We rent sample-handling cells to water, food and clinical laboratories, and they come back after hard use by many hands.
We need a six-axis arm with a gripper that moves packs of capped sample bottles between racks and analysers.

1. Volume is 1,500 a year. The price aim is €12,000 each, gripper included.
2. It carries 6 kg at the tool face, since some customers fit other tools. Reach is 900 mm from the base axis to the wrist centre.
3. The gripper holds our pack by its sides: four 200 ml bottles, 96 x 96 mm, 123 mm tall with caps, 0.9 kg filled.
4. With 6 kg at full reach it makes a quarter turn about its base in 1.1 s. It works over at least 300° round the base.
5. It returns to a taught place within 0.2 mm.
6. Power is single-phase, 100 to 240 V, 1,200 W at most in steady running. The cell gives 6 bar air through two switched 4 mm lines behind the arm.
7. It bolts to our frame with four M8 bolts at 250 x 370 mm. Everything that stands on the frame, controls included, fits in 320 x 450 mm, plugs apart.
8. Two people install it, so no single lift is over 45 kg.
9. It connects to the cell's two-channel stop and guard circuits. It must not fall when power goes, and staff must be able to free a trapped person with the motors unpowered.
10. Customers write their own programs. A joint that runs into its end of travel at full speed may cost us a cheap part, not an arm.
11. Our depot changes motors and circuit boards without separating the arm's joints.
12. It works indoors in dry air, at 5 to 35 °C.

**Design reasoning**

**What the 6 kg does to each joint**

The load case that rules the arm is 6 kg held straight out. I take 120 N at the tool face, which is 6 kg lifted at 1 g. The reach can come from two links of 450 mm on the base axis, or from shorter links on a shoulder that leans forward. With 80 mm from wrist to tool face, the first puts the load 980 mm from the second joint. I lean the shoulder 100 mm forward and use links of 420 and 400 mm. The reach is then 920 mm, and the load's lever is 900 mm. I estimate 129 N m at J2 with the links' own weight. The longer lever would make that about 140, which is all that my J2 drive gives without a rest.

Repeatability picks the reducers. One arcminute of play at 1,000 mm is 0.29 mm, so ordinary planetary gearheads are out. I use hollow strain wave units with crossed roller bearings, which also carry the links. A size 20 unit allows 64 N m as a mean, so J2 needs a size 25. J1 gets the same size, J3 a size 20, and the three wrist joints a flat size 17.

Each motor works through a toothed belt. A motor in line with the reducer would be simpler, but it would block the hollow shaft that I want for wires. With 70 % left after belt and reducer, J2 has 0.955 N m x 1.8 x 120 x 0.7 = 144 N m; the reducer holds that to 140 rated and 217 peak. The rest, need against rated and peak:

- J1: 94 N m to reach full speed in 0.4 s; 80 and 178.
- J2: 129 holding, 183 while speeding up; 140 and 217.
- J3: 50 and 63; 64 and 107.
- J4 and J5: 120 N x 0.08 m = 9.6; 12.7 and 29.
- J6: 6 kg held 150 mm off its axis asks 8.8; 8.9 and 27, less the mitre gears' loss, so the offset it can really bear has to be measured.

The needs at J1 to J3 are estimates. The fastest motor is J5's: 297°/s is 49.5 rpm, times 80 and 40/28, or 5,660 rpm against its 6,000.

The price aim shapes this list. There are three reducer sizes and two motor faces, all catalogue units, and one encoder per joint, on the motor. Encoders on the outputs would see the reducers' wind-up, but they would add six more units and their wiring.

**A wrist that air can pass through**

The forearm could end in a fork or in one cheek. A fork needs a second bearing in line with the first. With one cheek, the J5 bearing sits about 50 mm beside the load, and 120 N tilts it with 6 N m when J5's axis is level and 9.6 when it is upright. That is little for crossed rollers on a 58 mm circle. I take the single cheek; both wrist belts run side by side inside it, and the other side stays open for hoses.

A J6 motor on the wrist would put 530 g beyond J5 and wires across it. Instead it sits in the forearm beside J5's. Its belt turns an 8 mm cross shaft through the hollow J5 reducer, and a bought pair of ground mitre gears turns the drive onto the flange axis. The driven gear is a ring, so the hoses pass through gear, reducer and flange. J6 turns when J5 moves, and the controller must allow for that.

The power and data wires run inside, along the axes of J1 to J4, and none crosses J5 or J6. They lie loose between ties at J3 and J4; J4 twists them 125° each way over 204 mm. The sleeve through J4 has a 15 mm bore. A 5.2 mm harness and a 9 mm hose sleeve would fill it and leave no room to twist, so the air runs outside, in clips.

The gripper is a bought parallel unit. A 16 mm piston with a 9 mm rod gives 82 N at 6 bar, of which I count on 50. Two rubber pads at a friction of 0.5 then hold 50 N, and the pack weighs 9 N.

**Links, and what happens at the end of travel**

Base, shoulder, lower arm, elbow, forearm and wrist are A356 castings. Milling them from solid would turn most of each block into chips. Pressure die casting cannot use the sand cores that these hollow shapes need. Gravity dies with sand cores suit 1,500 a year and the price aim. Main walls go from 8 mm in the base to 6 in the forearm, with 5 round the J3 motor. Reducer seats, rims and bosses carry 1.5 mm for the mill.

The lower arm is open on its right side for the J3 motor, belt and wires. An open trough twists easily, so a 4 mm aluminium plate with 23 screws closes it to a box. Moulded PC-ABS covers close the openings from the shoulder to the wrist.

For hard stops, a steel lug on the reducer's flange meets long urethane buffers in the next link. J2's blow is the hardest, an estimated 12.7 kN; its 6 mm dowel sees 12,700 / 28.3 = 449 MPa in shear, so it is a hardened one. Without a stop, a runaway J4 could tear its wires. It has the same lug and buffers as J5, for a lighter blow: an estimated 6.0 J against 7.1, as it turns at 269°/s and J5 at 297. They leave J4 125° each way. As J5 bends both ways, 90° would do to point the tool anywhere. Under the groove the forearm's hub keeps 4.5 mm, which 120 N and the forearm's own weight bend at an estimated 45 MPa. J1 needs more thought. Each of its buffers takes 82° of the circle, and two of them with even 300° of travel do not fit in 360°. A floating steel dog between lug and buffers gives the missing angle. It runs in a steel turntable, 136 mm across, that also joins the J1 reducer to the shoulder.

**Controls under the arm**

A control cabinet could stand beside the foot, but every motor lead would then cross on plugs that customers pull. I put the controller in the base: a 1,000 W, 48 V supply and a power board on a bottom tray, and the control board behind the rear panel. Each motor has its amplifier close by, so one chain of wires serves J2 to J6. A 40 mm fan blows through the base, which dry air permits. A spilled bottle would run into its open grille, so a steel hood covers it. The hood is open below, with a mouth of 880 mm² against the grille's 700, and a bead of silicone closes its top edge and, down both sides, the gap to the panel. Otherwise liquid would run round the edge into the grille's outer slots.

Two relays, one for each stop channel, cut the 48 V and the brake line. All six motors have spring brakes. Seven buttons on the rear panel release them: one is held while another picks the joint.

**Building and opening it**

Assembly goes upward: J1 reducer, turntable, dog and shoulder, whose screws are driven from inside the base; then the J1 motor, and reducer, motor and link at J2 to J4. The brace, wrist, wrist motors, tray, panel and covers follow. The motors slide on slotted plates to tighten the belts.

**Check against the brief**

1. Price: not costed. Catalogue drives, single encoders and gravity castings serve it; quotes for 1,500 a year have to be added up against the €12,000.
2. Payload and reach: reach 920 mm, met. The payload isn't shown yet: J2's 129 N m is an estimate, only 8 % under its 140. It has to be worked out from weighed parts, and the links lightened if it comes out higher. J1 and J2 cannot keep speeding up without rests. J5 holds 6 kg out to 12.7 / 59 = 0.215 m from its axis; less the wrist's own weight, the load's centre may lie about 120 mm in front of the tool face. The bought gripper is sized for the pack, not for 6 kg.
3. Pack: met by calculation; grip in a hard stop to be tested.
4. Quarter turn: 90/166 + 0.4 = 0.94 s, met. Range 340° for the bare arm, met; whether the air hoses follow over 300° is to be tested.
5. Repeatability: to be tested, as no encoder sees the output.
6. Power: the controller must hold the motors to a mean of 18 A. That at 48 V and 58 W of 24 V make 922 W, or about 1,085 W at 85 % efficiency; met in steady running. Peaks of a few seconds go higher. Air lines: two 4 mm hoses end behind the base, met.
7. Frame: a 20 mm plate takes the four bolts; 301 x 400 mm with the fan's hood, met.
8. Lift: about 40 kg, with plate and gripper fitted separately; met, to be weighed.
9. Stops and brakes: the two channels are met by layout, timing to be tested. Whether the brakes hold the arm is open: at full reach J2's needs 129 / (120 x 1.8) = 0.60 N m and J3's 50 / (100 x 1.64) = 0.31, which the motors' data must confirm. Release is missed in a power cut. It works with the motors' 48 V off, but it needs mains, so a 24 V battery must feed the buttons when that fails. Its place in the base, its charging and a circuit that keeps it for the buttons alone have to be worked out. A freed J2 or J3 sinks under the arm's weight, so a label by the buttons must tell staff to hold the arm first. The brakes hold through the belts, so a torn belt at J2 or J3 lets the arm fall. Before release, a sample of each belt must hold 900 N, five times the motor's greatest pull, which at J2 is 3 x 0.955 N m on a 15.9 mm pulley radius, or 180 N. The depot renews both belts every three years.
10. End of travel: to be tested at J1 to J5. My estimates take the motor as switched off; one that still drives could press a buffer solid, so its amplifier cuts the current and closes the brake once the joint leaves its range. A struck buffer is cheap, but renewing it means taking that joint apart. J6 has no hard stop, but no wires cross it: a runaway there costs two air hoses and their sleeve, which are cheap.
11. Service: met, with some work. J1's motor, belt and amplifier and the power board need the arm off its plate and the tray out, J3's need the brace off, and wires through a belt are unplugged first.
12. Environment: met for dry air; a start at 5 °C, with stiff grease, to be tested. At 35 °C the supply's loss alone, 1,085 - 922 = 163 W, warms the fan's full 25 m³/h by about 20 °C. What the supply can give in air of 55 °C has to be worked out, then tested. The hood keeps a spilled bottle out of the fan, but liquid can still seep in at the neck, through the key holes, and drip on the power supply. Keeping the mains parts dry is therefore missed. They need a drip shield, and its shape has to be worked out round the wires that cross above the supply and the air that the supply draws. The heat test must include hood and shield.

One more limit: nothing in J6 itself ends its turn, but the hoses should twist only about half a turn, so the controller holds it to 180° each way, whatever a customer's program asks.

The model that follows has neither the battery, the label by the buttons nor the drip shield yet. These three, the proof of the J2 and J3 belts, and the open sums on price, J2's load, brakes and heat hold up its release; the current cut-off and J6's limit are software and can follow until delivery.

design.py (build123d, millimetres) builds the pieces and their assembly, and ends with product, the parts list, where each made piece names the folder of its shop programs. Its other words: bodies: what moves as one, the first standing still; joins: how the copies of a body hold; joints: a tree, each at 0 in the pose drawn; couples: gears, screws, belts and cables; order: each copy with the way it comes from, and how far; show: about six seconds of the product at work; stands: false if it is held, hung or bolted down; mounted: what a wall, door or bench holds; yearly: how many are made in a year; spec: the ratings, loads, sizes and flows of such a product; drives: what moves each axis; tools: tool points with their payload; harnesses: wires and cables with their ends, holds and runs, cut to length; tolerances: datums, sizes and fits that matter, by piece. Part 1 of 4:

FILE: design.py
"""Six-axis arm, 6 kg and 900 mm, with its controller in the base and a gripper for packs of sample bottles."""

import math
from collections import defaultdict, namedtuple
from functools import cache

from build123d import *

# Each link is drawn with X forward, Y to the robot's left and Z up, as it stands with all joints at zero.

# ---------------------------------------------------------------- axes
J2_X, J2_Z, ARM_L, FORE_L, FLANGE_X = 100, 412, 420, 400, 80
LINKS = ("base", "shoulder", "lower arm", "elbow", "forearm", "wrist", "flange")
POSE = (-48.5, 3.5, 6, 0, -99.5, -48.5)
LIMITS = ((-170, 170), (-160, 65), (-51, 190), (-125, 125), (-125, 125), (-180, 180))  # J6's is for the hoses
SPEEDS = (166, 123, 141, 269, 297, 293)
PLATE_T = 20

# ---------------------------------------------------------------- outer forms
DRAFT, STOCK, ROUND = 1.5, 1.5, 0.552  # STOCK: left on cast faces for the mill; ROUND: the fullness at which an oval is a circle
EDGE_BREAK = 0.3  # on milled edges that a hand meets
BASE_PLAN = [(0, 0, 94), (-162, 80, 14), (-162, -80, 14)]  # circles x, y, r, joined by their tangents
BASE_H, BASE_EDGE, BASE_DRAFT, BASE_WALL, BASE_REAR, NECK_D, NECK_Z = 221, 10.5, 0.8, 8, -171, 153, 258.5
BASE_RIBS = [(x, s * a) for s in (1, -1) for x, a in [(0, 15), (0, 45), (0, 75), *[(x, 90) for x in range(-18, -140, -28)]]]  # x and the way to the wall
RIB_FOOT, RIB_HEAD, EARTH_LUG = 75.5, 66, (-136, 66, 68)
FOOT_FRONT, FOOT_REAR, FOOT_W, FOOT_T, FOOT_CORNER = 100, -140, 236, 18, 10
SHOULDER_Z, SHOULDER_FLAT, SHOULDER_EDGE, SHOULDER_WALL = 261.5, -76.5, 5, 8
SHOULDER_ROWS = [  # rear and front point (x, z); width to the right and left; fullness front right, rear right and left; draft
    ((-76, SHOULDER_Z), (76, SHOULDER_Z), 76, 76, ROUND, ROUND, ROUND, 0),
    ((-75, 285), (77, 273), 77, 76, 0.57, 0.55, 0.55, 0),
    ((-66, 325), (87, 292), 86, 79, 0.72, 0.55, 0.6, 0.5),
    ((-43, 371), (106, 313), 106, 85, 0.9, 0.62, 0.78, 1),
    ((-7, 415), (126, 332), 145, 88, 0.98, 0.84, 0.96, DRAFT),
    ((26, 449), (141, 344), 180, 87, 1, 0.96, 1, DRAFT),
    ((J2_X - 53, J2_Z + 57), (J2_X + 53, J2_Z - 57), 200, 86, 1, 1, 1, DRAFT)]
ARM_PLAN = [(0, 0, 77), (103, 240, -86), (0, ARM_L, 61), (0, 246, 110)]  # x, z, r; a negative radius is hollow
ARM_IN, ARM_RIM, ARM_EDGE, ARM_WALL = -81, -113, 7, 7.5
ARM_CROWN = [(-2, 0), (7, 0.7), (15, 3), (22, 8), (28, 15), (32.5, 23), (35, 32)]  # the cover's height over the rim, and how far it has drawn in
ARM_J2_Y, ARM_J2_D, ARM_J3_D = -78, 150, 118
POD_PLAN = [(-34, 163, 50), (85, 240, -86), (-55.5, 277.5, 47), (-10, 232, 94)]
POD_Y, POD_EDGE, POD_ROOT, POD_WALL = 54, 18, 10, 5
ELBOW_X, ELBOW_Y, ELBOW_D, ELBOW_EDGE, ELBOW_ROOT, ELBOW_WALL = 100.5, -68.5, 118, 16, 5, 7
ELBOW_ROWS = [  # x and its rise with y; half height; width to the right and left; fullness right and left
    (ELBOW_X, 0, 59, 59, 63, ROUND, 0.57), (70, 0, 59.5, 60, 74, 0.58, 0.62), (30, 0.04, 61, 62, 86, 0.66, 0.68),
    (-10, 0.12, 62, 65, 95, 0.76, 0.72), (-48, 0.2, 58, 66, 99, 0.8, 0.76), (-82, 0.24, 48, 64, 97, 0.8, 0.78)]
FORE_X, FORE_WALL = 102, 6
FORE_ROWS = [
    (FORE_X, 0, 59, 59, 62, ROUND, 0.57), (122, 0, 58.5, 63, 63, 0.6, 0.6), (148, 0, 58, 79, 64, 0.76, 0.66),
    (174, 0, 57, 96, 65, 0.92, 0.7), (196, 0, 57, 103, 65, 0.99, 0.7), (215, 0, 57, 104, 65, 1, 0.7)]
CHEEK_Y, FORE_FRONT, FORE_SLANT, FORE_EDGE = -60, 292, 0.4, 5
DISC_R, DISC_Y, WRIST_EDGE = 52, (-58.5, -15), 11
HOOD_R, HOOD_X, BARREL_R, BARREL_X, BARREL_ROOT = 42, (14, 34), 45, 74, 6
FOOT_BLEND, PAD_W, PAD_X, RELIEF_W, RELIEF_H = 4, 96, 101, 124, 4
FOOT_BOLTS = [(80, 100), (80, -100), (-120, 107), (-120, -107)]
FOOT_DOWELS = [(65, 106), (65, -106)]
FLANGE_D, FLANGE_T, FLANGE_HUB, TOOL_PCD, TOOL_DOWEL_PCD, TOOL_PIN_ANGLE = 90, 5, 66, 50, 40, 45
FOOT_PIN_SUNK, TOOL_PIN_SUNK = 11, 6  # how deep the locating pins are pressed into the mounting plate and the flange
PLATE_X, PLATE_Y, PLATE_BOLT_IN, PLATE_HEAD_D = (-176, 104), (-245, 155), 15, 16

# ---------------------------------------------------------------- covers
# y of the rim; +1 on the left and -1 on the right; wall; thread; screws as x, z and the way their notch opens; where it ends short of the link
Cover = namedtuple("Cover", "rim way wall m screws end")
SHOULDER_STEP, ELBOW_STEP, FORE_STEP, WRIST_STEP, SEAM, NOTCH_FLOOR, LIP = 290, 92, 112, 29, 0.3, 3, 3
SHOULDER_COVER = Cover(62, 1, 2.5, 4, [(139, 466, 54), (23, 431, 135), (144, 361, -45), (-35, 303, 175)], ((0, 0, SHOULDER_STEP), (0, 0, 1)))
ARM_COVER = Cover(ARM_RIM, -1, 2.5, 4, [(51, 439, 20), (34, 339, -15), (10, 247, -5), (39, 122, 15), (66, -23, -20), (-53, -47, -140), (-85, 107, -170),
                                        (-103, 257, 175), (-75, 357, 165), (-50, 441, 155)], None)
ELBOW_COVER = Cover(58, 1, 2.5, 4, [(17, 46, 80), (81, -28, -70), (-20, -48, -95)], ((ELBOW_STEP, 0, 0), (-1, 0, 0)))
BELT_COVER = Cover(-78, -1, 2.5, 4, [(x, s * z, s * a) for x, z, a in ((187, 46, 90), (302, 48, 90), (415, 45, 70)) for s in (1, -1)], None)
MOTOR_COVER = Cover(35, 1, 2.5, 4, [(x, s * z, s * 90) for x, z in ((123, 44), (184, 45), (262, 45)) for s in (1, -1)], ((FORE_STEP, 0, 0), (1, 0, 0)))
WRIST_COVER = Cover(-27, 1, 2, 3, [(-46, 0, 180), (-14, 43.5, 110), (-14, -43.5, -110)], ((WRIST_STEP, 0, 0), (-1, 0, 0)))
GROMMET_HOLE, GROMMET_BORE, GROMMET_LIP, GROMMET_RING = 24, 19, (28, 1.2), 42  # its outer ring has a flat beside the J5 disc
SEAL_REACH, SEAL_T, SEAL_TIGHT = 5.5, 0.8, 1  # the grommet's lip on the hose sleeve: its edge behind the cover's face, thickness
COVER_PILOTS, COVER_PILOT = WRIST_COVER.screws[1:], (6, 1.5, 0.1)  # spigots that centre the wrist cover and its lip: seat, length and play
PILOT_SLOT = 0.75  # the second spigot's seat is a slot, so much longer toward the first and away from it

# ---------------------------------------------------------------- reducers
# Heights are from the flange's seat, toward the output.
Reducer = namedtuple("Reducer", "size od flange pcd screws m body depth out inn bore shaft out_d out_pcd out_angles out_m in_d in_pcd ball sleeve grams")
SIZE_25 = Reducer(25, 115, 9, 102, 12, 4, 90, 27.5, 21, -33.5, 29, 35, 76, 57, tuple(range(15, 360, 30)), 4, 42, 35.5, 4, 27, 2100)
SIZE_20 = Reducer(20, 95, 8, 84, 12, 3, 74, 25.5, 19, -31.5, 21, 26, 62, 46, tuple(range(0, 360, 45)), 4, 34, 27.5, 4, 19, 1300)
SIZE_17 = Reducer(17, 80, 6, 74, 8, 3, 64, 15, 17, -20, 19, 24, 58, 50, tuple(a for a in range(0, 360, 30) if a % 90), 3, 32, 25.5, 3, 17.5, 660)
REDUCERS, RATIOS = (SIZE_25, SIZE_25, SIZE_20, SIZE_17, SIZE_17, SIZE_17), (80, 120, 100, 80, 80, 80)
VARIANTS = (" fast", " slow", "", "", "", "")
# N m that each reducer allows as a mean and as a repeated peak; what is left of a motor's torque after belt and reducer
MEAN_TORQUES, PEAK_TORQUES, EFFICIENCY = (113, 140, 64, 19, 19, 19), (178, 217, 107, 29, 29, 29), 0.7
J1_SEAT, J2_SEAT, J3_SEAT, J4_SEAT, J5_SEAT, J6_SEAT = 237, -79, -70, 88.5, -54, 56
SEAT_WALLS, HUB_WALLS = (10, 13, 9, 7, 12, 16), (13, 13, 10, 6.5, 4.5, 3.8)
PILOT, PLAY, LEAD_IN = 3.5, 0.04, 0.5
OUT_DOWELS = {25: (4, 12, 0), 20: (4, 12, 22.5), 17: (3, 8, 135)}  # the dowel that clocks a link on the output: diameter, length and angle on the bolt circle
DOWEL_TIGHT = 0.03  # stock reamers for pressed dowels are so much under size
DIAMOND_LAND, DIAMOND_FLANK = 0.3, 30  # the second of two locating pins bears on two lands, so much of its diameter wide, between flanks at this angle
DIAMOND_PLAY, FOOT_PIN_POSITION = 0.02, 0.03  # its head is f7; the zone in which the foot's pin holes lie, in base and plate
SLEEVE_RIM, SLEEVE_TIGHT, SLEEVE_FREE, SLEEVE_LEAD = (2.5, 2), 0.1, 0.2, (0.4, 1.2)
Sleeve = namedtuple("Sleeve", "name length bore wall")  # wall: the length of its seat
SLEEVES = {**{k: Sleeve(f"Sleeve {REDUCERS[k].size}", *size, HUB_WALLS[k]) for k, size in enumerate([(81, 23), (81, 23), (76, 16), (54, 15)])},
           5: Sleeve("Hose sleeve", 65, 15, FLANGE_X - SLEEVE_RIM[1] - J6_SEAT - SIZE_17.out)}
SLEEVE_BARB = (0.3, 0.2, 1, 3)  # height; where it begins, where its land ends and where its ramp ends, behind the link's wall

# ---------------------------------------------------------------- hard stops
# A steel lug on the reducer's flange meets a long urethane buffer at each end of a groove in the next link. At J1 it does so through a floating steel dog.
# At full speed with 6 kg, for urethane of 193 MPa:     J1    J2    J3    J5
#   links and load, J                                   53    23   6.4     4
#   rotor, pulleys and wave generator, J               7.1   9.6     5   3.1
#   weight on the lug, kN                                0   2.3   1.2   0.3
#   greatest force, kN                                 6.5  12.7   5.9   2.5
#   stroke, mm                                        18.6   8.1   6.5   7.7
#   stroke at which the buffer fills its bay, mm      21.7   9.7   9.2   8.8
# The lugs' screws are of class 12.9. A buffer that has taken such a blow is renewed.
# widths of the groove, of the bay at its end and of the buffer in it; the buffer's thickness; the bay's angle, up to the middle of its round end; half the lug's angle, its width and its dowel
Stop = namedtuple("Stop", "wide bay buffer thick arc lug block pin")
STOPS = {0: Stop(16, 16, 12, 12, 82, 4.5, 11, 4), 1: Stop(16, 22, 14, 17, 21.5, 10, 12.5, 6), 2: Stop(16, 16, 10, 12, 25, 10, 9.5, 4),
         3: Stop(10, 12, 8, 5, 29, 10, 9, 4), 4: Stop(10, 12, 8, 5, 29, 10, 9, 4)}
STOP_SETS = ("J1", "J2", "J3", "Wrist", "Wrist")  # J4 and J5 have the same pieces; J4's blow is 6.0 J in all, against 7.1
STOP_ANGLES, STOP_PINS, STOP_SUNK, STOP_FLOOR = (15, 15, -15, 22.5, 22.5, 22.5), [STOPS[k].pin if k in STOPS else 4 for k in range(6)], 7, 3
OVERRUN, STOP_AIR, STOP_PLAY = 1, 0.5, 0.3
DOG_HEAD, DOG_TRAVEL, DOG_NOSE = 52, 22, 15  # half its angle; degrees each way; how far its nose hangs down

# ---------------------------------------------------------------- zero holes
# A gauge with two pins drops in across the seam when the joint is at zero. The way they look; then place along the axis and radius, on the fixed and the moving link
ZERO_HOLES = [((-1, 0, 0), (252, 76), (268, 76)), ((1, 0, -1), (70, 76.5), (90, 76.5)), ((1, 0, -1), (75, 59.5), (62, 59.5)),
              ((0, 0, -1), (94, 59.5), (108, 59.5)), ((0, 0, -1), (68, 56.5), (53, 53)), ((0, 0, -1), (70, 45), (77.5, 45))]
ZERO_PIN = (2, 5)

# ---------------------------------------------------------------- turntable between the J1 reducer and the shoulder
# The arm's overturning moment passes under the stop's groove, through a floor of 9.5 mm: 215 N m bend it at 31 MPa.
TABLE_D, TABLE_Z, TABLE_HUB, TABLE_SPIGOT, TABLE_RECESS, TABLE_PCD = 136, (259, 281), 84, 80, 70, 126
TABLE_SCREWS, KEY_HOLE, KEY_ANGLE = 12, 8, 26.5  # its screws are driven from inside the base, through holes between the ribs

# ---------------------------------------------------------------- brace that closes the lower arm to a box
BRACE_Y, BRACE_T, BRACE_INSET, BRACE_POST, ARM_HUB_D, ARM_HUB_BORE = -125, 4, 7.5, 12, 136, 66
BRACE_POSTS = [(-74, 85, 188), (-79.5, 125, 188), (-85, 168, 188), (-91.5, 215, 188), (-62, 372, 164), (-52.5, 405, 164), (-29.5, 455, 130), (0, 466, 90),
               (29.5, 455, 50), (46, 424, 5), (36, 377, -15), (20, 318, -15), (8, 275, -15), (13.5, 185, 15), (26, 140, 15), (41, 85, 15)]  # x, z and the way to the wall
BRACE_HUB_SCREWS = (124, (15, 52.5, 90, 127.5, 165, 245, 318))  # their circle and angles
BRACE_WINDOW, BRACE_TIES, TIE_SLOT, TIE_BAR = 36, [(-25, 82, 107), (-31, 266, 79), (-17, 335, 79)], (8, 4), 6  # ties: x, z and the harness's way

# ---------------------------------------------------------------- motors and belts
Motor = namedtuple("Motor", "watts side flange stator brake encoder pilot pcd holes shaft flat shaft_l grams")
MOTOR_300 = Motor(300, 60, 6, 58, 26, 18, 50, 70, (45, 135, 225, 315), 14, 6, 30, 1500)
MOTOR_200 = MOTOR_300._replace(watts=200, stator=50, grams=1300)
MOTOR_50 = Motor(50, 40, 6, 42, 22, 16, 30, 46, (45, 225), 8, 3.5, 30, 530)
MOTOR_PILOT_H, MOTOR_STUDS, MOTOR_RPM, OVERLOAD = 2.5, [(0, 14), (0, -14), (14, 0), (-14, 0)], 3000, 3  # rated speed; they run up to 6000
# Round-tooth belts, HTD 5M and 3M, and their pulleys
# half, high: a belt's tooth; groove: root radius, flank angle and tip radius of a pulley's, and deep its depth (ISO 13050, H5M and H3M)
Tooth = namedtuple("Tooth", "pitch width back land half high groove deep face rim hub_d hub_l grub")
HTD_5 = Tooth(5, 9, 1.17, 0.57, 1.38, 2.06, (1.56, 6, 0.48), 2.16, 11, 1.2, 26, 8, (4, 6))
HTD_3 = Tooth(3, 6, 0.8, 0.38, 0.82, 1.17, (0.91, 7, 0.3), 1.28, 7.5, 1, 16, 7, (3, 4))
PULLEY_SIZES, PULLEY_RIM = {5: (12.5, 7.5, 6.5), 3: (7.5, 4.5, 4)}, 2  # by pitch: length, web and middle of the belt, from the wave generator
# teeth of belt, motor pulley and driven pulley; the way from motor to reducer; belt's height over the motor's face; hub toward the motor; motor's turn on its plate
Drive = namedtuple("Drive", "motor tooth belt small large angle over hub_in turn", defaults=[0])
DRIVES = (Drive(MOTOR_300, HTD_5, 75, 24, 36, 0, 23, True), Drive(MOTOR_300, HTD_5, 65, 20, 36, 42, 13, False), Drive(MOTOR_200, HTD_5, 90, 22, 36, 68.7, 14, False, 180),
          Drive(MOTOR_50, HTD_3, 62, 28, 40, 160, 14, False, 20), Drive(MOTOR_50, HTD_3, 133, 28, 40, 0, 10, False), Drive(MOTOR_50, HTD_3, 158, 28, 28, 0, 25.5, True))
MOTOR_PLATE_T, SLOT_W, SLOT_L = 4, 4.5, 4
MAIN_PLATE = [(-32, 32), (-19, 48), (20, 48), (56, 60), (80, 60)]  # half its outline
MAIN_SLOTS, MAIN_TIES, MAIN_BOARD_X = [(-12, 41), (-12, -41), (27, 41), (27, -41)], [(7.5, 37, 90), (66, -46.5, -90)], 58
POD_PLATE, POD_SLOTS = [(-51, 27), (-28, 31), (56, 36)], [(-43, 20), (-43, -20), (48, 29), (48, -29)]
WRIST_PLATE, WRIST_SLOTS, SHELF_Z, SHELF_X, SHELF_T = [(-22, 37), (22, 37)], [(0, 30), (0, -30)], 23, (186, 292), 6.5
ANGLE_T, ANGLE_FOOT_Y, ANGLE_Z, ANGLE_FOOT_X, ANGLE_SLOTS, ANGLE_HIGH, ANGLE_ROUND = 4, 11, (-36, 36), 21, [(28, 19), (39, 19)], 51, 20
ANGLE_TRAVEL = (-7, 5)  # it moves the J4 motor 1.9 each way along the belt
ELBOW_RING = (60, -35.5)  # the hub is thicker over the J3 stop's groove: from this diameter out, up to this y
ELBOW_LUG = ((17, 47), (1, 9), (13, 33))  # under the J4 motor's bracket: x, y, and z of its pad; a ledge on the pad keeps the bracket square

# ---------------------------------------------------------------- wrist gears
MODULE, GEAR_TEETH, GEAR_D, GEAR_FACE, ADDENDUM, BACKLASH = 2, 24, 50, 7, 1.6, 0.12  # stub teeth
CROSS_D, CROSS_FLAT, CROSS_COLLAR, CROSS_ENDS, CROSS_PLAY, CROSS_TIGHT = 8, 3.5, 11, (-22, -98), 0.02, 0.004  # k5 bearing seats
BEARING_698, BEARING_PLAY, CROSS_BEARINGS = (8, 11.5, 19, 6), 0.02, (-29.5, -68)  # bore, inner ring, outside, width; H7 seat in the wrist; the side of each that faces the gears
BEARING_TIGHT = 0.01  # M6 bore of a wave generator: at J5 it turns the outer ring under the J6 belt's pull
PINION_WEB, PINION_BACK, PINION_RECESS, RING_HUB = 21.8, 28, 28, 40

# ---------------------------------------------------------------- electrics
TRAY_PLAN, BASE_MOUTH = [(0, 0, 87), (-153, 77, 10), (-153, -77, 10)], [(0, 0, 75), (-146, 69, 6), (-146, -69, 6)]
TRAY_Z, TRAY_T, LEDGE_Z, SHEET_T = 8, 4, 16, 2
TRAY_SCREWS = [(81, 0), (0, 81), (0, -81), (-150, 81), (-150, -81)]
FRAME_X, WINDOW, PANEL = -161, (144, 24, 196), (166, 18, 204)  # width, lowest and highest z
PANEL_SCREWS = [(s * 78, z) for s in (1, -1) for z in (36, 112, 188)]
SUPPLY_SIZE, SUPPLY_AT, SUPPLY_SCREWS, TERMINAL = (170, 85, 43), (-64, 26), [(x, y) for x in (-65, 55) for y in (-30, 30)], (14, 20, 9.5)
RESISTOR_SIZE, RESISTOR_AT, RESISTOR_SCREWS, THERMOSTAT = (16, 50, 16), (46, 12), [(-11.5, 20), (11.5, -20)], (9, 16, 4)
TRAY_TIES, TRAY_VENTS = [(28, -47, -90)], [(x, y) for x in (32, 60, 67) for y in (-13, 5, 23) if (x, y) != (60, -13)]
INLET_AT, INLET_CUT, INLET_SCREWS, INLET_BEHIND, EARTH_AT = (42, 60), (33.5, 38), [(-22, 0), (22, 0)], 40, (-37, 70)
INLET_FLANGE, INLET_MOUTH, MOUTH_AT, BOND_AT = (54, 42), (29, 21), (0, 6), (28, 60)  # BOND_AT: the tray's earth screw
INLET_PINS, INLET_TABS, STANDOFF_D = [(-6.5, -4), (6.5, -4), (0, 4)], [(-9, -6), (9, -6), (0, 8)], 4.2
VENT, FAN_SIZE, FAN_AT, FAN_SCREWS = (14, 4), (40, 20), (-6, 60), [(x, y) for x in (-16, 16) for y in (-16, 16)]
FAN_BORE, GRILLE_SLOTS, GRILLE_W, GRILLE_PITCH = 38, 7, 3.4, 5.4
# the fan's hood: width of its front, and over its cheeks; depth; heights of roof, upper edge and lower edge from the fan's middle
FAN_HOOD, FAN_HOOD_SCREWS = (34, 42, 24, 19.5, 30, -20), [(-12, 25.5), (12, 25.5)]
SLOT_AT, SLOT_CUT, SLOT_COVER, SLOT_SCREWS = (-58, 56), (16, 44), (22, 62), [(0, -27), (0, 27)]
Board = namedtuple("Board", "size holes sockets pegs", defaults=[{}])  # pegs: a socket's fixing holes
BOARD_T, BOARD_HOLE, BOARD_LIFT, CONTROL_AT, POWER_AT = 1.6, 3.2, 6, (0, 139), (-66, -45)
LARGE_AMP = Board((44, 84), [(x, y) for x in (-17, 17) for y in (-38, 38)], {"J1": (0, 36.2), "J2": (0, -36.2), "J3": (14, -15.2), "J4": (16.3, 23.4)})
SMALL_AMP = Board((40, 64), MOTOR_STUDS[:2], {"J1": (-9, 27.5), "J2": (-9, -27.5), "J3": (14, -14), "J4": (16.3, 23.4)})
POWER_BOARD = Board((164, 54), [(x, y) for x in (-78, -26, 26, 78) for y in (-23, 23)],
                    {"J1": (73, 8.5), "J2": (-44, -17), "J3": (-44, 15.5), "J4": (71, -12), "J5": (-44, 1)}, {"J1": [(2.3, -8), (2.3, 8)]})
HEAT_PAD, HEAT_PAD_AT = (18, 20), (10, 0)  # under a large amplifier's bridges
CONTROL_BOARD = Board((134, 106), [(x, y) for x in (-62, 62) for y in (-48, 6, 48)] + [(4, 48), (4, 19), (4, -27)],
                      {"J1": (-28, 34), "J2": (34, 34), "J3": (-42, 6), "J4": (-17, 6), "J5": (-28, -18), "J6": (-28, -36), "J7": (32, -18), "J8": (32, -36), "J9": (38, -47), "J11": (4, -37)},
                      {ref: [(-span / 2, y), (span / 2, y)] for ref, span, y in (("J1", 47.1, 0), ("J2", 33.3, 0), ("J3", 11.4, -3.7))})
PANEL_CUTS = {"J1": (55, 14), "J2": (41, 14), "J3": (18.5, 20), "J4": (15, 14), "J5": (49, 13), "J6": (49, 13), "J7": (35, 13), "J8": (35, 13)}
DSUBS, DSUB_H = {"J1": "Safety socket", "J2": "Pendant socket"}, 12
LAMPS = [(x, 6) for x in range(24, 56, 9)]
BUTTON_Y, BUTTON_BODY, BUTTON_KNOB, BUTTON_HOLE = 47, (6, 6, 3.5), (3.5, 9.5), 4.5  # they release the brakes: one for each joint, and one that is held with it
AXIS_BUTTONS, FREE_BUTTON = [(9 * k - 50, BUTTON_Y) for k in range(6)], (50, BUTTON_Y)
# the plugs' nets from pin 1 on, and what each joint takes from the 48 V without end
ARM_INLET = "+48V +48V +48V WRIST WRIST +24V BUS_A GND GND GND GND SAFE PE BUS_B".split()
ARM_OUTLET = "+48V +48V WRIST WRIST WRIST +24V BUS_A GND GND GND GND SAFE PE BUS_B".split()
WRIST_BUS = "+48V GND +48V GND +48V GND +24V GND SAFE PE BUS_A BUS_B".split()
LINK = "+24V GND BUS_A BUS_B STOP1 STOP2 START SAFE BETWEEN_ON RAIL_ON".split()
SAFETY_PLUG = "CHAIN1 BUTTON1 CHAIN2 BUTTON2 AUTO1 STOP1 AUTO2 STOP2 FEED START".split()
PENDANT_PLUG = "GND FEED TP_A TP_B BUTTON1 AUTO1 TEACH1 STOP1 BUTTON2 AUTO2 TEACH2 STOP2 START".split()
PHASES, FEEDBACK, RESISTOR_PLUG = "U V W".split(), "+5V GND ENC_A ENC_B BRAKE SAFE".split(), "DUMP BRAKING COOL GND".split()
AMPS, BRAKE_AMPS = (7, 7, 4.7, 1.7, 1.7, 1.4), 0.3
TIE_W, TIE_H, TIE_T, TIE_FOOT, TIE_WINDOW = 18, 34, 1.5, (-5, 7), (8, 5, 7)  # window: width, height, bar above it
TIE_SADDLE, TIE_SCREWS = 9, [(0, -4.5), (0, 4.5)]
ARM_BOARD_AT, ARM_BOSS_Y, ARM_DECK = (-38, 172), -94, ((-78, -72), 216)  # the deck across the pod: its y, and the z where it ends
ARM_RIBS = [((-108, 252), (-52, 231)), ((-52, 231), (14, 231)), ((-86, 341), (34, 295))]
ELBOW_TIES, FORE_TIE = [(-39, 12, -90, -32), (-22, 39, -90, -4)], (160, -21, 90, -28)  # x, z, the way the upright lies, y

# ---------------------------------------------------------------- gripper and bottles, from the wrist centre: X down, Z along the fingers
ADAPTER_T, ADAPTER_D, ADAPTER_HOLE, GRIP_PINION = 10, 64, 20, (6.8, 12)
GRIP_H, GRIP_Z, GRIP_W, GRIP_SCREWS, GRIP_PORTS = 32, (16, 56), 64, [(y, z) for y in (-24, 24) for z in (20.5, 51.5)], [(-10, 50), (10, 50)]
JAW_Y, JAW_RODS, ROD_D, JAW_SCREWS, STROKE = (41, 49), [(98, 28), (112, 44)], 9, (25, 47), 10
GRIP_BORE, GRIP_PORT_L = 16, 6  # the jaws close on the rod side of their pistons
FINGER_T, FINGER_W, FINGER_DROP, FINGER_Z = 8, 14, 13, (18, 151)
FINGER_PAD, GRIP_FORCE, GRIP_RESERVE = (72, 12, 1), 68, 2  # N at 6 bar; the pack stops each jaw so far before its stroke ends
PACK_W, PACK_X, PACK_Z, BOTTLE_PITCH, CAP_D, CAP_H, NECK = 96, (57, 180), 114, 48, 34, 12, 28
SHOULDER_SCREW, ARM_CLIP = ((-48.5, 0, 361), 30), ((-57.5, -101, 435.5), 15)  # on the links' backs: the seat, and how far it looks up
SHOULDER_SPOT = (11, -66, 427)  # a second seat, which looks the same way
SPARE_HOLES = {"base": [((21, -73, 240), (0.3, -1, 0))], "shoulder": [((146, -63, 473), (0.6, 0, 0.8))],  # M3, for the user's fittings: place and way out
               "lower arm": [((x, y, z), (1, 0, 0)) for x, y, z in ((60.5, -98, 414), (56.5, -98, 394), (72.5, -106, 29), (76.5, -106, 9))],
               "elbow": [((85, y, z), (0, -1, 0)) for y, z in ((-55.5, 23), (-59.5, 5))]}
FORE_HOLES, FORE_CLIP_Z = [(157, 9), (126, -2)], 56.5
HOSE_D, CLIP_D, CLIP_T, CLIP_W, CLIP_ARM = 4, 9, 1.2, 10, 14  # both hoses lie in one clear sleeve, which the clips fit
FITTING_H, FITTING_L, BUSH_BORE, BUSH_TIGHT = 10, 18, 8.2, 0.4  # an elbow's hose lies so high and ends so far out; the bush clamps sleeve and hoses
HOSE_MOUNTS, MOUNT_SIZE = [(-48, 160, 135), (-48, 300, 152)], (19, 19, 4)  # on the arm cover: x, z and the hoses' way
NUT_H, WASHER_T = 3.2, 0.8  # M4
CAP_HEADS, PAN_HEADS, BUTTON_HEAD = {3: (5.5, 2.5), 4: (7, 3), 5: (8.5, 4), 8: (13, 6)}, {3: (5.6, 2.4), 4: (8, 3.1)}, (7.6, 2.2)
PITCHES, CLEARANCE, COARSE = {3: 0.5, 4: 0.7, 5: 0.8, 8: 1.25}, {3: 3.4, 4: 4.5, 5: 5.5, 8: 9}, {3: 3.6, 4: 4.8}  # ISO 273


def slope(degrees):
    return math.tan(math.radians(degrees))


def polar(r, degrees, about=(0, 0)):
    return about[0] + r * math.cos(math.radians(degrees)), about[1] + r * math.sin(math.radians(degrees))


def side(y):
    """The plane across a link at y: its x and y are the link's X and Z, and its normal points to the right."""
    return Plane.XZ.offset(-y)


def plan(circles, inset=0):
    """The face inside a chain of circles and their common tangents, counter-clockwise."""
    circles = [(Vector(x, y), r - inset) for x, y, r in circles]
    runs = []
    for (a, ra), (b, rb) in zip(circles, circles[1:] + circles[:1]):
        out = (b - a).normalized().rotate(Axis.Z, -math.degrees(math.acos((ra - rb) / (b - a).length)))
        runs.append((a + out * ra, b + out * rb))
    edges = []
    for (p, q), (s, _) in zip(runs, runs[1:] + runs[:1]):
        edges += [Edge.make_line(p, q), Edge.make_tangent_arc(q, q - p, s)]
    return Face(Wire(edges))


def quarter(centre, u, v, full, draft=0):
    lean = u.normalized() * (slope(draft) * full * v.length)
    return Edge.make_bezier(centre + u, centre + u + v * full - lean, centre + v + u * full, centre + v)


def oval(centre, u, right, left, fullness, draft=0, half=False):
    """A link's section: u to both sides of the centre, and right and left across. half: only the side toward u."""
    edges = [quarter(centre, *pair, full, draft) for pair, full in zip(((u, right), (u, left), (-u, right), (-u, left)), fullness)]
    return Face(Wire(edges[:2] + [Edge.make_line(centre + right, centre + left)] if half else edges))


def shoulder_section(row, inset, half=False):
    rear, front = (Vector(x, 0, z) for x, z in row[:2])
    u = (front - rear) / 2
    return oval(rear + u, u - u.normalized() * inset, Vector(0, inset - row[2], 0), Vector(0, row[3] - inset, 0), (row[4], row[6], row[5], row[6]), row[7], half)


def tube_section(row, inset, half=False):
    x, rise, high, right, left, *full = row
    across = Vector(rise, 1, 0)
    return oval(Vector(x, 0, 0), Vector(0, 0, high - inset), across * (inset - right), across * (left - inset), full * 2, half=half)


def rod(plane, d, start, end, at=(0, 0), draft=0):
    """A round feature on a plane, from start to end along its normal; d holds at the start, and narrows by the draft."""
    place = Plane(plane.from_local_coords((*at, start)), x_dir=plane.x_dir, z_dir=plane.z_dir * (1 if end > start else -1))
    length = abs(end - start)
    return Solid.make_cone(d / 2, d / 2 - length * slope(draft), length, place) if draft else Solid.make_cylinder(d / 2, length, place)


def prism(plane, circles, start, end, draft=0):
    """A plan raised from start to end along a plane's normal; it narrows by the draft."""
    low = plane.offset(start) * plan(circles)
    if draft:
        return Solid.make_loft([low.outer_wire(), (plane.offset(end) * plan(circles, abs(end - start) * slope(draft))).outer_wire()], ruled=True)
    return Solid.extrude(low, plane.z_dir * (end - start))


def post(d, y0, y1, at=(0, 0), draft=0):
    """A round feature across a link, at x, z."""
    return rod(side(0), d, -y0, -y1, at, draft)


def lug(d, y0, y1, at, toward, length, draft=0):
    """A post that runs on sideways, into a wall or out of it."""
    return prism(side(0), [(*at, d / 2), (*polar(length, toward, at), d / 2)], -y0, -y1, draft)


def block(xs, ys, zs):
    return Solid.make_box(*(abs(b - a) for a, b in (xs, ys, zs)), Plane((min(xs), min(ys), min(zs))))


def ring(d, angles):
    return [polar(d / 2, a) for a in angles]


def evenly(count, first=0):
    return [first + 360 * k / count for k in range(count)]


def on(plane, points, height=0):
    return [plane.from_local_coords((*p[:2], height)) for p in points]


# ---------------------------------------------------------------- where the drives sit, each in the link that carries it
X, Y, Z = Vector(1, 0, 0), Vector(0, 1, 0), Vector(0, 0, 1)
ORIGINS, AXES = [Vector(), Vector(J2_X, 0, J2_Z), Z * ARM_L, Vector(), X * FORE_L, Vector()], [Z, -Y, -Y, X, -Y, X]
HUBS = [Plane(Z * J1_SEAT, X, Z), Plane(Y * J2_SEAT, X, -Y), Plane(Y * J3_SEAT, X, Y), Plane(X * J4_SEAT, Y, X), Plane(Y * J5_SEAT, X, Y), Plane(X * J6_SEAT, Y, X)]
SEATS = [Plane(hub.origin + origin, hub.x_dir, hub.z_dir) for hub, origin in zip(HUBS, ORIGINS)]
REAR, TOOL_FACE = Plane(X * BASE_REAR, -Y, -X), Plane.YZ.offset(FLANGE_X)
SPARE_SEAT, ARM_CLIP_SEAT = (Plane(at, Z.rotate(Axis.Y, lift), -X.rotate(Axis.Y, lift)) for at, lift in (SHOULDER_SCREW, ARM_CLIP))
FORE_CLIP_SEAT = Plane((*FORE_HOLES[0], FORE_CLIP_Z), X, Z)
HOOD_BACK = Plane(X * HOOD_X[0], Z, (-1, slope(DRAFT), 0))


def pitch_radius(tooth, teeth):
    return teeth * tooth.pitch / math.tau


def centres(drive):
    """The distance between the pulleys at which the belt is taut."""
    r1, r2 = pitch_radius(drive.tooth, drive.small), pitch_radius(drive.tooth, drive.large)
    free = drive.belt * drive.tooth.pitch - math.pi * (r1 + r2)
    return (free + math.sqrt(free ** 2 - 8 * (r2 - r1) ** 2)) / 4


def motor_face(k):
    """The face of motor k: its normal runs along the shaft, and its x toward the driven pulley."""
    drive, twin = DRIVES[k], min(k, 4)  # both wrist motors stand on one shelf
    up = SEATS[twin].z_dir * (1 if k in (0, 1, 3) else -1)
    toward = SEATS[twin].x_dir.rotate(Axis((0, 0, 0), up), drive.angle)
    belt = SEATS[twin].offset(REDUCERS[twin].inn - PULLEY_SIZES[drive.tooth.pitch][2]).origin
    return Plane(belt - up * DRIVES[twin].over - toward * centres(drive), toward, up)


FACES = [motor_face(k) for k in range(6)]

# ---------------------------------------------------------------- machined features
# up: the way the tool comes from; points: at the top of the cut. tap, drill, ream: holes; pocket: round, more is its island;
# fit: bored to H7, with a lead-in; slot: through two points, or three on an arc; face: between two corners; recess, rim: inside and outside the plan in more.
Cut = namedtuple("Cut", "kind name up points d depth more", defaults=[None])


def tap_drill(cut):
    return cut.d - PITCHES[cut.d], cut.depth + 3 * PITCHES[cut.d]


def swept(cut):
    planes = [Plane(p, X if abs(cut.up.X) < 0.5 else Y, cut.up) for p in cut.points]
    flat = [planes[0].to_local_coords(Vector(p)) for p in cut.points]
    if cut.kind == "face":
        return [planes[0].location * block((0, flat[1].X), (0, flat[1].Y), (0, -cut.depth))]
    if cut.kind == "recess":
        return [prism(Plane(cut.points[0]), cut.more, 0, cut.depth)]
    if cut.kind == "rim":
        return [Solid.extrude(side(cut.points[0].Y) * (plan(cut.more, -cut.d) - plan(cut.more)).face(), cut.up * -cut.depth)]
    if cut.kind == "slot":
        with BuildSketch(planes[0]) as slot:
            SlotArc(Edge.make_three_point_arc(*flat), cut.d) if len(flat) == 3 else SlotCenterPoint(flat[1] / 2, flat[1], cut.d)
        return [Solid.extrude(slot.sketch.face(), cut.up * -cut.depth)]
    holes = [rod(plane, cut.d, 0, -cut.depth) for plane in planes]
    if cut.kind == "tap":
        return [hole + rod(plane, tap_drill(cut)[0], 0, -tap_drill(cut)[1]) for hole, plane in zip(holes, planes)]
    if cut.kind == "fit":
        return [hole + rod(plane, cut.d + 2 * LEAD_IN, 0, -2 * LEAD_IN, draft=45) for hole, plane in zip(holes, planes)]
    return [hole - rod(plane, cut.more, 0, -cut.depth) for hole, plane in zip(holes, planes)] if cut.more else holes


def machine(cuts):
    """Takes the machined features out of the part that is being built."""
    for cut in cuts:
        add(swept(cut), mode=Mode.SUBTRACT, clean=False)


def spot(name, up, points, d, stock=STOCK):
    return Cut("pocket", name, up, [Vector(p) + up * stock for p in points], d, stock)


def boss_cuts(name, up, points):
    return [spot(name + " bosses", up, points, 16), Cut("tap", name + " screws", up, points, 4, 8.5)]


def bracket_holes(places):
    return [polar(along, turn + 90, (x, y)) for x, y, turn, *_ in places for _, along in TIE_SCREWS]


def bracket_cuts(places):
    """The seats of cable brackets that look to the left."""
    return [cut for at in places for cut in (Cut("slot", "cable bracket seat", Y, on(side(at[3] + STOCK), bracket_holes([at])), 16, STOCK),
                                             Cut("tap", "cable bracket screws", Y, on(side(at[3]), bracket_holes([at])), 3, 6))]


def clip_screw(seat):
    return Cut("tap", "hose clip screw", seat.z_dir, [seat.origin], 4, 8)


def zero_hole(k, moving):
    up, (along, r) = Vector(ZERO_HOLES[k][0]).normalized(), ZERO_HOLES[k][1 + moving]
    return Cut("ream", "zero hole", up, [ORIGINS[k] * (not moving) + AXES[k] * along + up * r], *ZERO_PIN)


def skin_holes(k):
    """The small holes in the outside of link k."""
    return [zero_hole(k, False), *[zero_hole(k - 1, True)] * (k > 0),
            *[Cut("tap", "hole for fittings", Vector(up).normalized(), [at], 3, 10.5) for at, up in SPARE_HOLES.get(LINKS[k], ())]]


def seat_cuts(k, d=None, stock=STOCK):
    """Where reducer k is screwed in: seat, pilot bore, bolt ring and the dowel that clocks it."""
    r, seat = REDUCERS[k], SEATS[k]
    return [spot(f"J{k + 1} seat", seat.z_dir, [seat.origin], d or r.od + 2, stock),
            Cut("fit", f"J{k + 1} pilot bore", seat.z_dir, [seat.origin], r.body, SEAT_WALLS[k] + 1),
            Cut("tap", f"J{k + 1} bolt ring", seat.z_dir, on(seat, ring(r.pcd, evenly(r.screws))), r.m, 9 if k == 5 else SEAT_WALLS[k] + 1.5),
            Cut("ream", f"J{k + 1} dowel", seat.z_dir, on(seat, ring(r.pcd, [STOP_ANGLES[k]])), STOP_PINS[k] - DOWEL_TIGHT, STOP_SUNK + 0.5 if k in (1, 5) else SEAT_WALLS[k] + 1)]


def out_dowel(r):
    return ring(r.out_pcd, OUT_DOWELS[r.size][2:])


def buffer_faces(k):
    """The angles on link k + 1's hub at which its two buffers are struck; they lie before the first and beyond the second."""
    if k == 0:
        return [STOP_ANGLES[k] + 180 + s * DOG_HEAD for s in (-1, 1)]
    ends = sorted(STOP_ANGLES[k] - HUBS[k].z_dir.dot(AXES[k]) * q for q in LIMITS[k])
    return [a + s * (OVERRUN + STOPS[k].lug) for a, s in zip(ends, (-1, 1))]


def stop_groove(k, face, up):
    """The lug's way, and the bays that the buffers bulge in."""
    (low, high), stop = buffer_faces(k), STOPS[k]
    bays = [("buffer's bay", stop.bay, low, low - stop.arc), ("buffer's bay", stop.bay, high, high + stop.arc)] * (stop.bay > stop.wide)
    return [Cut("slot", f"J{k + 1} {name}", up, on(face, ring(REDUCERS[k].pcd, (start, (start + end) / 2, end))), wide, stop.thick + STOP_AIR)
            for name, wide, start, end in [("stop groove", stop.wide, low - stop.arc, high + stop.arc), *bays]]


def output_holes(k, face, up):
    r = REDUCERS[k]
    return [Cut("drill", f"J{k + 1} output screws", up, on(face, ring(r.out_pcd, r.out_angles)), CLEARANCE[r.out_m], HUB_WALLS[k] + 0.5),
            Cut("ream", f"J{k + 1} output dowel", up, on(face, out_dowel(r)), OUT_DOWELS[r.size][0] - DOWEL_TIGHT, HUB_WALLS[k] + 0.5)]


def hub_cuts(k, d):
    """Where a link is screwed to the output of reducer k: face, pilot, bolt ring, dowel, sleeve and the stop's groove."""
    r, hub, up = REDUCERS[k], HUBS[k], -HUBS[k].z_dir
    face, out = hub.offset(r.out - PILOT), hub.offset(r.out)
    cuts = [spot(f"J{k + 1} hub face", up, [face.origin], d), Cut("fit", f"J{k + 1} pilot", up, [face.origin], r.out_d, PILOT), *output_holes(k, out, up)]
    if k in SLEEVES:
        cuts.append(Cut("fit", f"J{k + 1} sleeve bore", up, [out.origin], r.sleeve, HUB_WALLS[k] + 0.5))
    if k in STOPS:
        cuts += stop_groove(k, face, up)
    return cuts


def rim_cuts(cover, corners, high=STOCK, deeper=0):
    up = Y * cover.way
    return [Cut("face", "cover rim", up, on(side(cover.rim + cover.way * high), corners), 0, high),
            Cut("tap", "cover screws", up, on(side(cover.rim), cover.screws), cover.m, 2 * cover.m + deeper)]


J1_FLOOR, J3_FLOOR, J5_FLOOR = J1_SEAT + SIZE_25.out + HUB_WALLS[0], J3_SEAT + SIZE_20.out + HUB_WALLS[2], J5_SEAT + SIZE_17.out + HUB_WALLS[4]
SHELF_Y, ARM_BOARD = FACES[4].origin.Y, Plane(on(side(ARM_DECK[0][0]), [ARM_BOARD_AT])[0], -X, -Y)
TABLE_TOP, TABLE_HOLES, TABLE_DOWEL = Plane.XY.offset(TABLE_Z[1]), ring(TABLE_PCD, evenly(TABLE_SCREWS, 180 / TABLE_SCREWS)), ring(TABLE_PCD, [0])
DOG_Z, BRACE_SCREWS = TABLE_Z[1] - STOPS[0].thick - STOP_AIR, [at[:2] for at in BRACE_POSTS] + ring(*BRACE_HUB_SCREWS)
BASE_CUTS = [
    Cut("face", "foot", -Z, [(105, -FOOT_W / 2 - 2, -STOCK), (-180, FOOT_W / 2 + 2, -STOCK)], 0, STOCK),
    Cut("recess", "tray recess", -Z, [(0, 0, 0)], 16, TRAY_Z, TRAY_PLAN),
    Cut("tap", "tray screws", -Z, on(Plane.XY, TRAY_SCREWS, TRAY_Z), 4, LEDGE_Z - TRAY_Z + 1.5),
    Cut("drill", "foot bolts", -Z, on(Plane.XY, FOOT_BOLTS), CLEARANCE[8], FOOT_T + 1),
    Cut("ream", "foot dowels", -Z, on(Plane.XY, FOOT_DOWELS), 6, FOOT_T + 1),
    *boss_cuts("J1 motor", -Z, on(FACES[0], MAIN_SLOTS, MOTOR_PLATE_T)), *seat_cuts(0, NECK_D - 2 * BASE_WALL - 2.5),
    Cut("drill", "key holes", Z, on(SEATS[0], ring(TABLE_PCD, evenly(TABLE_SCREWS, KEY_ANGLE))), KEY_HOLE, SEAT_WALLS[0] + STOCK),
    Cut("tap", "panel screws", -X, on(REAR, PANEL_SCREWS), 4, FRAME_X - BASE_REAR + 1.5), Cut("tap", "earth screw", -X, [EARTH_LUG], 4, 13.5),
    Cut("face", "reference face", X, [(PAD_X + 2, -PAD_W / 2 - 2, 0), (PAD_X + 2, PAD_W / 2 + 2, FOOT_T + 1)], 0, 2), *skin_holes(0)]
TABLE_CUTS = [
    *stop_groove(0, TABLE_TOP, Z), *output_holes(0, Plane.XY.offset(J1_FLOOR), Z),
    Cut("slot", "way of the dog's nose", Z, on(Plane.XY, ring(SIZE_25.pcd, [STOP_ANGLES[0] + 180 + s * (STOPS[0].lug + DOG_TRAVEL) for s in (-1, 0, 1)]), DOG_Z),
        STOPS[0].wide, DOG_Z - TABLE_Z[0] + 0.5),
    Cut("drill", "shoulder screws", Z, on(TABLE_TOP, TABLE_HOLES), CLEARANCE[4], TABLE_Z[1] - TABLE_Z[0] + 0.5),
    Cut("ream", "shoulder dowel", Z, on(TABLE_TOP, TABLE_DOWEL), 4 - DOWEL_TIGHT, 6)]

SHOULDER_CUTS = [
    Cut("pocket", "skirt's edge", -Z, [Z * (SHOULDER_Z - STOCK)], 164, STOCK, 124), Cut("pocket", "turntable's seat", -Z, [Z * SHOULDER_Z], TABLE_D + 1, TABLE_Z[1] - SHOULDER_Z),
    Cut("fit", "turntable's pilot bore", -Z, [TABLE_TOP.origin], TABLE_SPIGOT, 12), Cut("tap", "turntable screws", -Z, on(TABLE_TOP, TABLE_HOLES), 4, 12),
    Cut("ream", "turntable dowel", -Z, on(TABLE_TOP, TABLE_DOWEL), 4, 7),
    *seat_cuts(1, 122), *rim_cuts(SHOULDER_COVER, [(-70, SHOULDER_STEP), (185, 495)], 15),
    *boss_cuts("J2 motor", Y, on(FACES[1], MAIN_SLOTS, MOTOR_PLATE_T)),
    *[cut for at in (SPARE_SEAT.origin, SHOULDER_SPOT) for cut in (spot("spare screw's seat", SPARE_SEAT.z_dir, [at], 10, 3.5), Cut("tap", "spare screw", SPARE_SEAT.z_dir, [at], 4, 9))],
    *skin_holes(1)]
ARM_CUTS = [
    Cut("face", "brace's seat", -Y, on(side(BRACE_Y - STOCK), [(-100, -70), (70, ARM_L + 54)]), 0, STOCK), Cut("tap", "brace screws", -Y, on(side(BRACE_Y), BRACE_SCREWS), 4, 9.5),
    Cut("rim", "cover rim", -Y, [Y * (ARM_RIM - STOCK)], 16, STOCK, [(x, z, r - ARM_WALL - 0.5) for x, z, r in ARM_PLAN]),
    *boss_cuts("cover", -Y, on(side(ARM_RIM), ARM_COVER.screws)), spot("J2 screw seat", -Y, [Y * ARM_RIM], ARM_HUB_BORE), *hub_cuts(1, 129), *seat_cuts(2, 124),
    *boss_cuts("J3 motor", -Y, on(FACES[2], POD_SLOTS)), spot("amplifier bosses", -Y, on(ARM_BOARD, LARGE_AMP.holes), 10),
    Cut("tap", "amplifier screws", -Y, on(ARM_BOARD, LARGE_AMP.holes), 3, 7.5), spot("heat pad's seat", -Y, on(ARM_BOARD, [HEAT_PAD_AT]), 30),
    Cut("slot", "hose clip's seat", -Y, [(p.X, ARM_RIM, p.Z) for p in on(ARM_CLIP_SEAT, [(-20, 0), (20, 0)], 6)], 12, 19), clip_screw(ARM_CLIP_SEAT), *skin_holes(2)]
ELBOW_CUTS = [
    *hub_cuts(2, 100), spot("seam face", X, [X * ELBOW_X], 130), *seat_cuts(3), *rim_cuts(ELBOW_COVER, [(ELBOW_STEP, -62), (-80, 62)], 10),
    spot("J3 screw seat", Y, [Y * J3_FLOOR], 56), *bracket_cuts(ELBOW_TIES),
    *[Cut("slot", "J4 motor pad", Y, on(side(ANGLE_FOOT_Y + LIP), [(ANGLE_FOOT_X + x, z) for z in ELBOW_LUG[2]]), 12, LIP) for x in (6, 14, 22)],
    Cut("tap", "J4 motor screws", Y, on(side(ANGLE_FOOT_Y), ANGLE_SLOTS), 4, 11.5), *skin_holes(3)]
FORE_CUTS = [
    *rim_cuts(BELT_COVER, [(140, -60), (FORE_L + 60, 60)]), *hub_cuts(3, 130), *seat_cuts(4, 90), *rim_cuts(MOTOR_COVER, [(FORE_STEP, -60), (285, 60)], 30),
    *[Cut("slot", "motor shelf", -Y, on(side(SHELF_Y - STOCK), [(SHELF_X[0] - 2, s * 29), (FACES[4].origin.X + 24, s * 29)]), 20, STOCK) for s in (1, -1)],
    Cut("tap", "wrist motor screws", -Y, on(FACES[4], WRIST_SLOTS) + on(FACES[5], WRIST_SLOTS), 4, SHELF_T + 1.5),
    Cut("slot", "J4 screw seat", Y, on(side(MOTOR_COVER.rim), [(FORE_STEP + 10, -26), (FORE_STEP + 10, 26)]), 20, MOTOR_COVER.rim + 28),
    *bracket_cuts([FORE_TIE]),
    Cut("slot", "hose clip's seat", Z, on(FORE_CLIP_SEAT, [(0, 0), (-CLIP_ARM - 3, 0)], 2.5), 12, 2.5), clip_screw(FORE_CLIP_SEAT),
    Cut("tap", "spare hole", Z, on(Plane.XY, FORE_HOLES[1:], FORE_CLIP_Z + 2), 4, 9), *skin_holes(4)]
PILOT_SEATS = on(side(WRIST_COVER.rim), COVER_PILOTS)
WRIST_CUTS = [
    *hub_cuts(4, 88), *seat_cuts(5, SIZE_17.od + 1, BARREL_X - J6_SEAT), *rim_cuts(WRIST_COVER, [(WRIST_STEP, -56), (-56, 56)], 70, 2),
    Cut("pocket", "cover pilot", Y, PILOT_SEATS[:1], COVER_PILOT[0], COVER_PILOT[1] + SEAM),
    Cut("slot", "cover pilot's slot", Y, [PILOT_SEATS[1] + Z * s * PILOT_SLOT for s in (-1, 1)], COVER_PILOT[0], COVER_PILOT[1] + SEAM),
    Cut("pocket", "J5 screw seat", Y, [Y * WRIST_COVER.rim], 57, WRIST_COVER.rim - J5_FLOOR, 25),
    spot("bearing boss", Y, [Y * CROSS_BEARINGS[0]], 28, WRIST_COVER.rim - CROSS_BEARINGS[0]),
    Cut("drill", "cross shaft hole", Y, [Y * CROSS_BEARINGS[0]], 16, 9), Cut("fit", "698 bearing seat", Y, [Y * CROSS_BEARINGS[0]], BEARING_698[2] + BEARING_PLAY, BEARING_698[3]),
    *skin_holes(5)]


def base_form(inset=0):
    with BuildPart() as form:
        extrude(plan(BASE_PLAN, inset), BASE_H - inset, taper=BASE_DRAFT)
        fillet(form.edges().group_by(Axis.Z)[-1], BASE_EDGE - inset)
    return form.part


@cache
def base_skin():
    with BuildPart() as skin:
        add(base_form())
        add(rod(Plane.XY, NECK_D, BASE_H - 10, NECK_Z, draft=BASE_DRAFT))
        fillet(skin.edges().filter_by(GeomType.CIRCLE).filter_by(lambda e: e.is_closed and abs(e.center().Z - BASE_H) < 0.1), 4)
        with BuildSketch() as foot:
            with Locations(((FOOT_FRONT + FOOT_REAR) / 2, 0)):
                RectangleRounded(FOOT_FRONT - FOOT_REAR, FOOT_W, FOOT_CORNER)
        extrude(amount=FOOT_T, taper=2)
        fillet(skin.edges().filter_by(lambda e: abs(e.center().Z - FOOT_T) < 0.01 and e.length > 100 and abs(e.center().Y) < BASE_PLAN[0][2] and e.center().X < FOOT_FRONT - 2), FOOT_BLEND)
    return skin.part


@cache
def shoulder_form(inset=0):
    with BuildPart() as form:
        loft([shoulder_section(row, inset) for row in SHOULDER_ROWS])
        revolve(shoulder_section(SHOULDER_ROWS[-1], inset, half=True), Axis((J2_X, 0, J2_Z), (0, -1, 0)), 180)
        split(bisect_by=side(SHOULDER_FLAT + inset), keep=Keep.BOTTOM)
    return form.part


@cache
def arm_form(inset=0):
    """The lower arm's casting, from the cover's rim inward, with the motor pod."""
    past, pod = STOCK + bool(inset), min(inset, POD_WALL)
    with BuildPart() as form:
        loft([side(ARM_RIM - past) * plan(ARM_PLAN, inset - past * slope(DRAFT)), side(ARM_IN - inset) * plan(ARM_PLAN, inset + (ARM_IN - inset - ARM_RIM) * slope(DRAFT))], ruled=True)
        fillet(form.edges().group_by(Axis.Y)[-1], 3 if inset else ARM_EDGE)
        loft([side(ARM_IN - 12) * plan(POD_PLAN, pod), side(POD_Y - pod) * plan(POD_PLAN, pod + (POD_Y - pod - ARM_IN + 12) * slope(DRAFT))], ruled=True)
        fillet(form.edges().group_by(Axis.Y)[-1], POD_EDGE - pod)
    return form.part


@cache
def arm_cover_form(inset=0):
    rise = [math.atan2(b[1] - a[1], b[0] - a[0]) for a, b in zip(ARM_CROWN, ARM_CROWN[2:])]
    with BuildPart() as form:
        loft([side(ARM_RIM - high + inset * math.sin(a)) * plan(ARM_PLAN, drawn + inset * math.cos(a)) for (high, drawn), a in zip(ARM_CROWN, [0, *rise, math.pi / 2])])
    return form.part


@cache
def elbow_form(inset=0):
    x, rise = ELBOW_ROWS[-1][:2]
    with BuildPart() as form:
        loft([tube_section(row, inset) for row in ELBOW_ROWS])
        if inset:
            split(bisect_by=Plane((x, 0, 0), z_dir=(1, -rise, 0)).offset(inset))
        fillet(form.faces().filter_by(GeomType.PLANE).sort_by(Axis.X)[0].edges(), ELBOW_EDGE - inset)
    return form.part


def wrist_bay(inset=0):
    """The wrist swings here, beside the forearm's one cheek."""
    front, cheek = FORE_FRONT - inset * 1.1, CHEEK_Y - inset
    with BuildPart() as bay:
        with BuildSketch() as outline:
            Polygon((front - FORE_SLANT * cheek, cheek), (500, cheek), (500, 120), (front - FORE_SLANT * 120, 120), align=None)
            fillet(outline.vertices().group_by(Axis.Y)[0].sort_by(Axis.X)[0], 10 + inset)
        extrude(amount=70, both=True)
    return bay.part


@cache
def fore_form(inset=0):
    cheek = CHEEK_Y - inset
    with BuildPart() as form:
        loft([tube_section(row, inset) for row in FORE_ROWS])
        extrude(tube_section(FORE_ROWS[-1], inset), FORE_L - FORE_ROWS[-1][0], dir=(1, 0, 0))
        revolve(tube_section((FORE_L, *FORE_ROWS[-1][1:]), inset, half=True), Axis((FORE_L, 0, 0), (0, 1, 0)), 180)
        add(wrist_bay(inset), mode=Mode.SUBTRACT)
        fillet(form.edges().filter_by(lambda e: abs(e.center().Y - cheek) < 0.01).sort_by(Axis.X)[-1], max(FORE_EDGE - inset, 2))
    return form.part


@cache
def wrist_form(inset=0):
    with BuildPart() as hood:  # over the bevel gears
        extrude(Plane.YZ.offset(HOOD_X[0] - 2) * plan([(0, 0, HOOD_R), (-29, 31, 12), (-29, -31, 12)], inset), HOOD_X[1] - HOOD_X[0] + 2)
        split(bisect_by=Plane((HOOD_X[0] + inset, 0, 0), z_dir=(1, -slope(DRAFT), 0)))
        fillet(hood.faces().sort_by(Axis.X)[0].edges(), WRIST_EDGE - inset)
    with BuildPart() as form:
        add(rod(side(0), 2 * (DISC_R - inset), -DISC_Y[0], inset - DISC_Y[1], draft=DRAFT))
        fillet(form.edges().group_by(Axis.Y)[-1], WRIST_EDGE - inset)
        add(hood.part)
    return form.part


# ---------------------------------------------------------------- links: the die gives the outside, a sand core the inside, and the mill the rest
# The foundry solution treats and ages the castings to T6 before they are milled.
def open_side(builder, cover):
    """Carries a core straight out through the cover's rim, and leaves a boss for each cover screw."""
    split(bisect_by=side(cover.rim - cover.way * LIP), keep=Keep.TOP if cover.way > 0 else Keep.BOTTOM)
    extrude(builder.faces().filter_by(Plane.XZ).sort_by(Axis((0, 0, 0), Y * cover.way))[-1], LIP + STOCK + 1, dir=Y * cover.way)
    screw_bosses(cover)


def screw_bosses(cover):
    add([lug(10, cover.rim + cover.way * 4, cover.rim - cover.way * 13, (x, z), toward, 20) for x, z, toward in cover.screws], mode=Mode.SUBTRACT)


@cache
def base_outside():
    with BuildPart() as outside:
        add(base_skin())
        with BuildSketch():
            with Locations((PAD_X + STOCK - 3, 0)):
                Rectangle(6, PAD_W)
        extrude(amount=FOOT_T - 1, taper=DRAFT)
        extrude(outside.faces().sort_by(Axis.Z)[0], STOCK)
        split(bisect_by=REAR, keep=Keep.BOTTOM)
        add(rod(Plane.XY, NECK_D - 2 * BASE_WALL - 1, NECK_Z, J1_SEAT + STOCK, draft=DRAFT), mode=Mode.SUBTRACT)
    return outside.part


@cache
def base_core():
    with BuildPart() as core:
        add(base_form(BASE_WALL))
        split(bisect_by=Plane.YZ.offset(FRAME_X))
        split(bisect_by=Plane.XY.offset(LEDGE_Z))
        with BuildSketch(Plane.XZ, mode=Mode.PRIVATE) as rib:  # they lead the neck's load down to the foot
            Polygon((RIB_FOOT, LEDGE_Z), (BASE_PLAN[0][2], LEDGE_Z), (BASE_PLAN[0][2], BASE_H), (RIB_HEAD, BASE_H), align=None)
        extrude([Pos(x, 0) * Rot(0, 0, a) * rib.sketch.face() for x, a in BASE_RIBS], BASE_WALL / 2, both=True, mode=Mode.SUBTRACT)
        add(Pos(EARTH_LUG) * block((0, 12), (-7, 24), (-7, 7)), mode=Mode.SUBTRACT)
        add(prism(Plane.XY, BASE_MOUTH, -STOCK, LEDGE_Z))
        add(block((0, PAD_X + 8), (-RELIEF_W / 2, RELIEF_W / 2), (-STOCK, RELIEF_H)))
        add(rod(Plane.XY, NECK_D - 2 * BASE_WALL - 1, BASE_H - 20, J1_SEAT - SEAT_WALLS[0]))
        add(rod(SEATS[0], SIZE_25.body - 2 * STOCK, -20, STOCK))
        add(prism(REAR, [(s * (WINDOW[0] / 2 - 4), z, 4) for s, z in ((1, WINDOW[1] + 4), (1, WINDOW[2] - 4), (-1, WINDOW[2] - 4), (-1, WINDOW[1] + 4))], -20, 0))
        add([rod(FACES[0], 12, MOTOR_PLATE_T - STOCK, 40, at, -2) for at in MAIN_SLOTS], mode=Mode.SUBTRACT)
    return core.part


def make_base():
    with BuildPart() as base:
        add(base_outside())
        add(base_core(), mode=Mode.SUBTRACT)
        machine(BASE_CUTS)
    return base.part
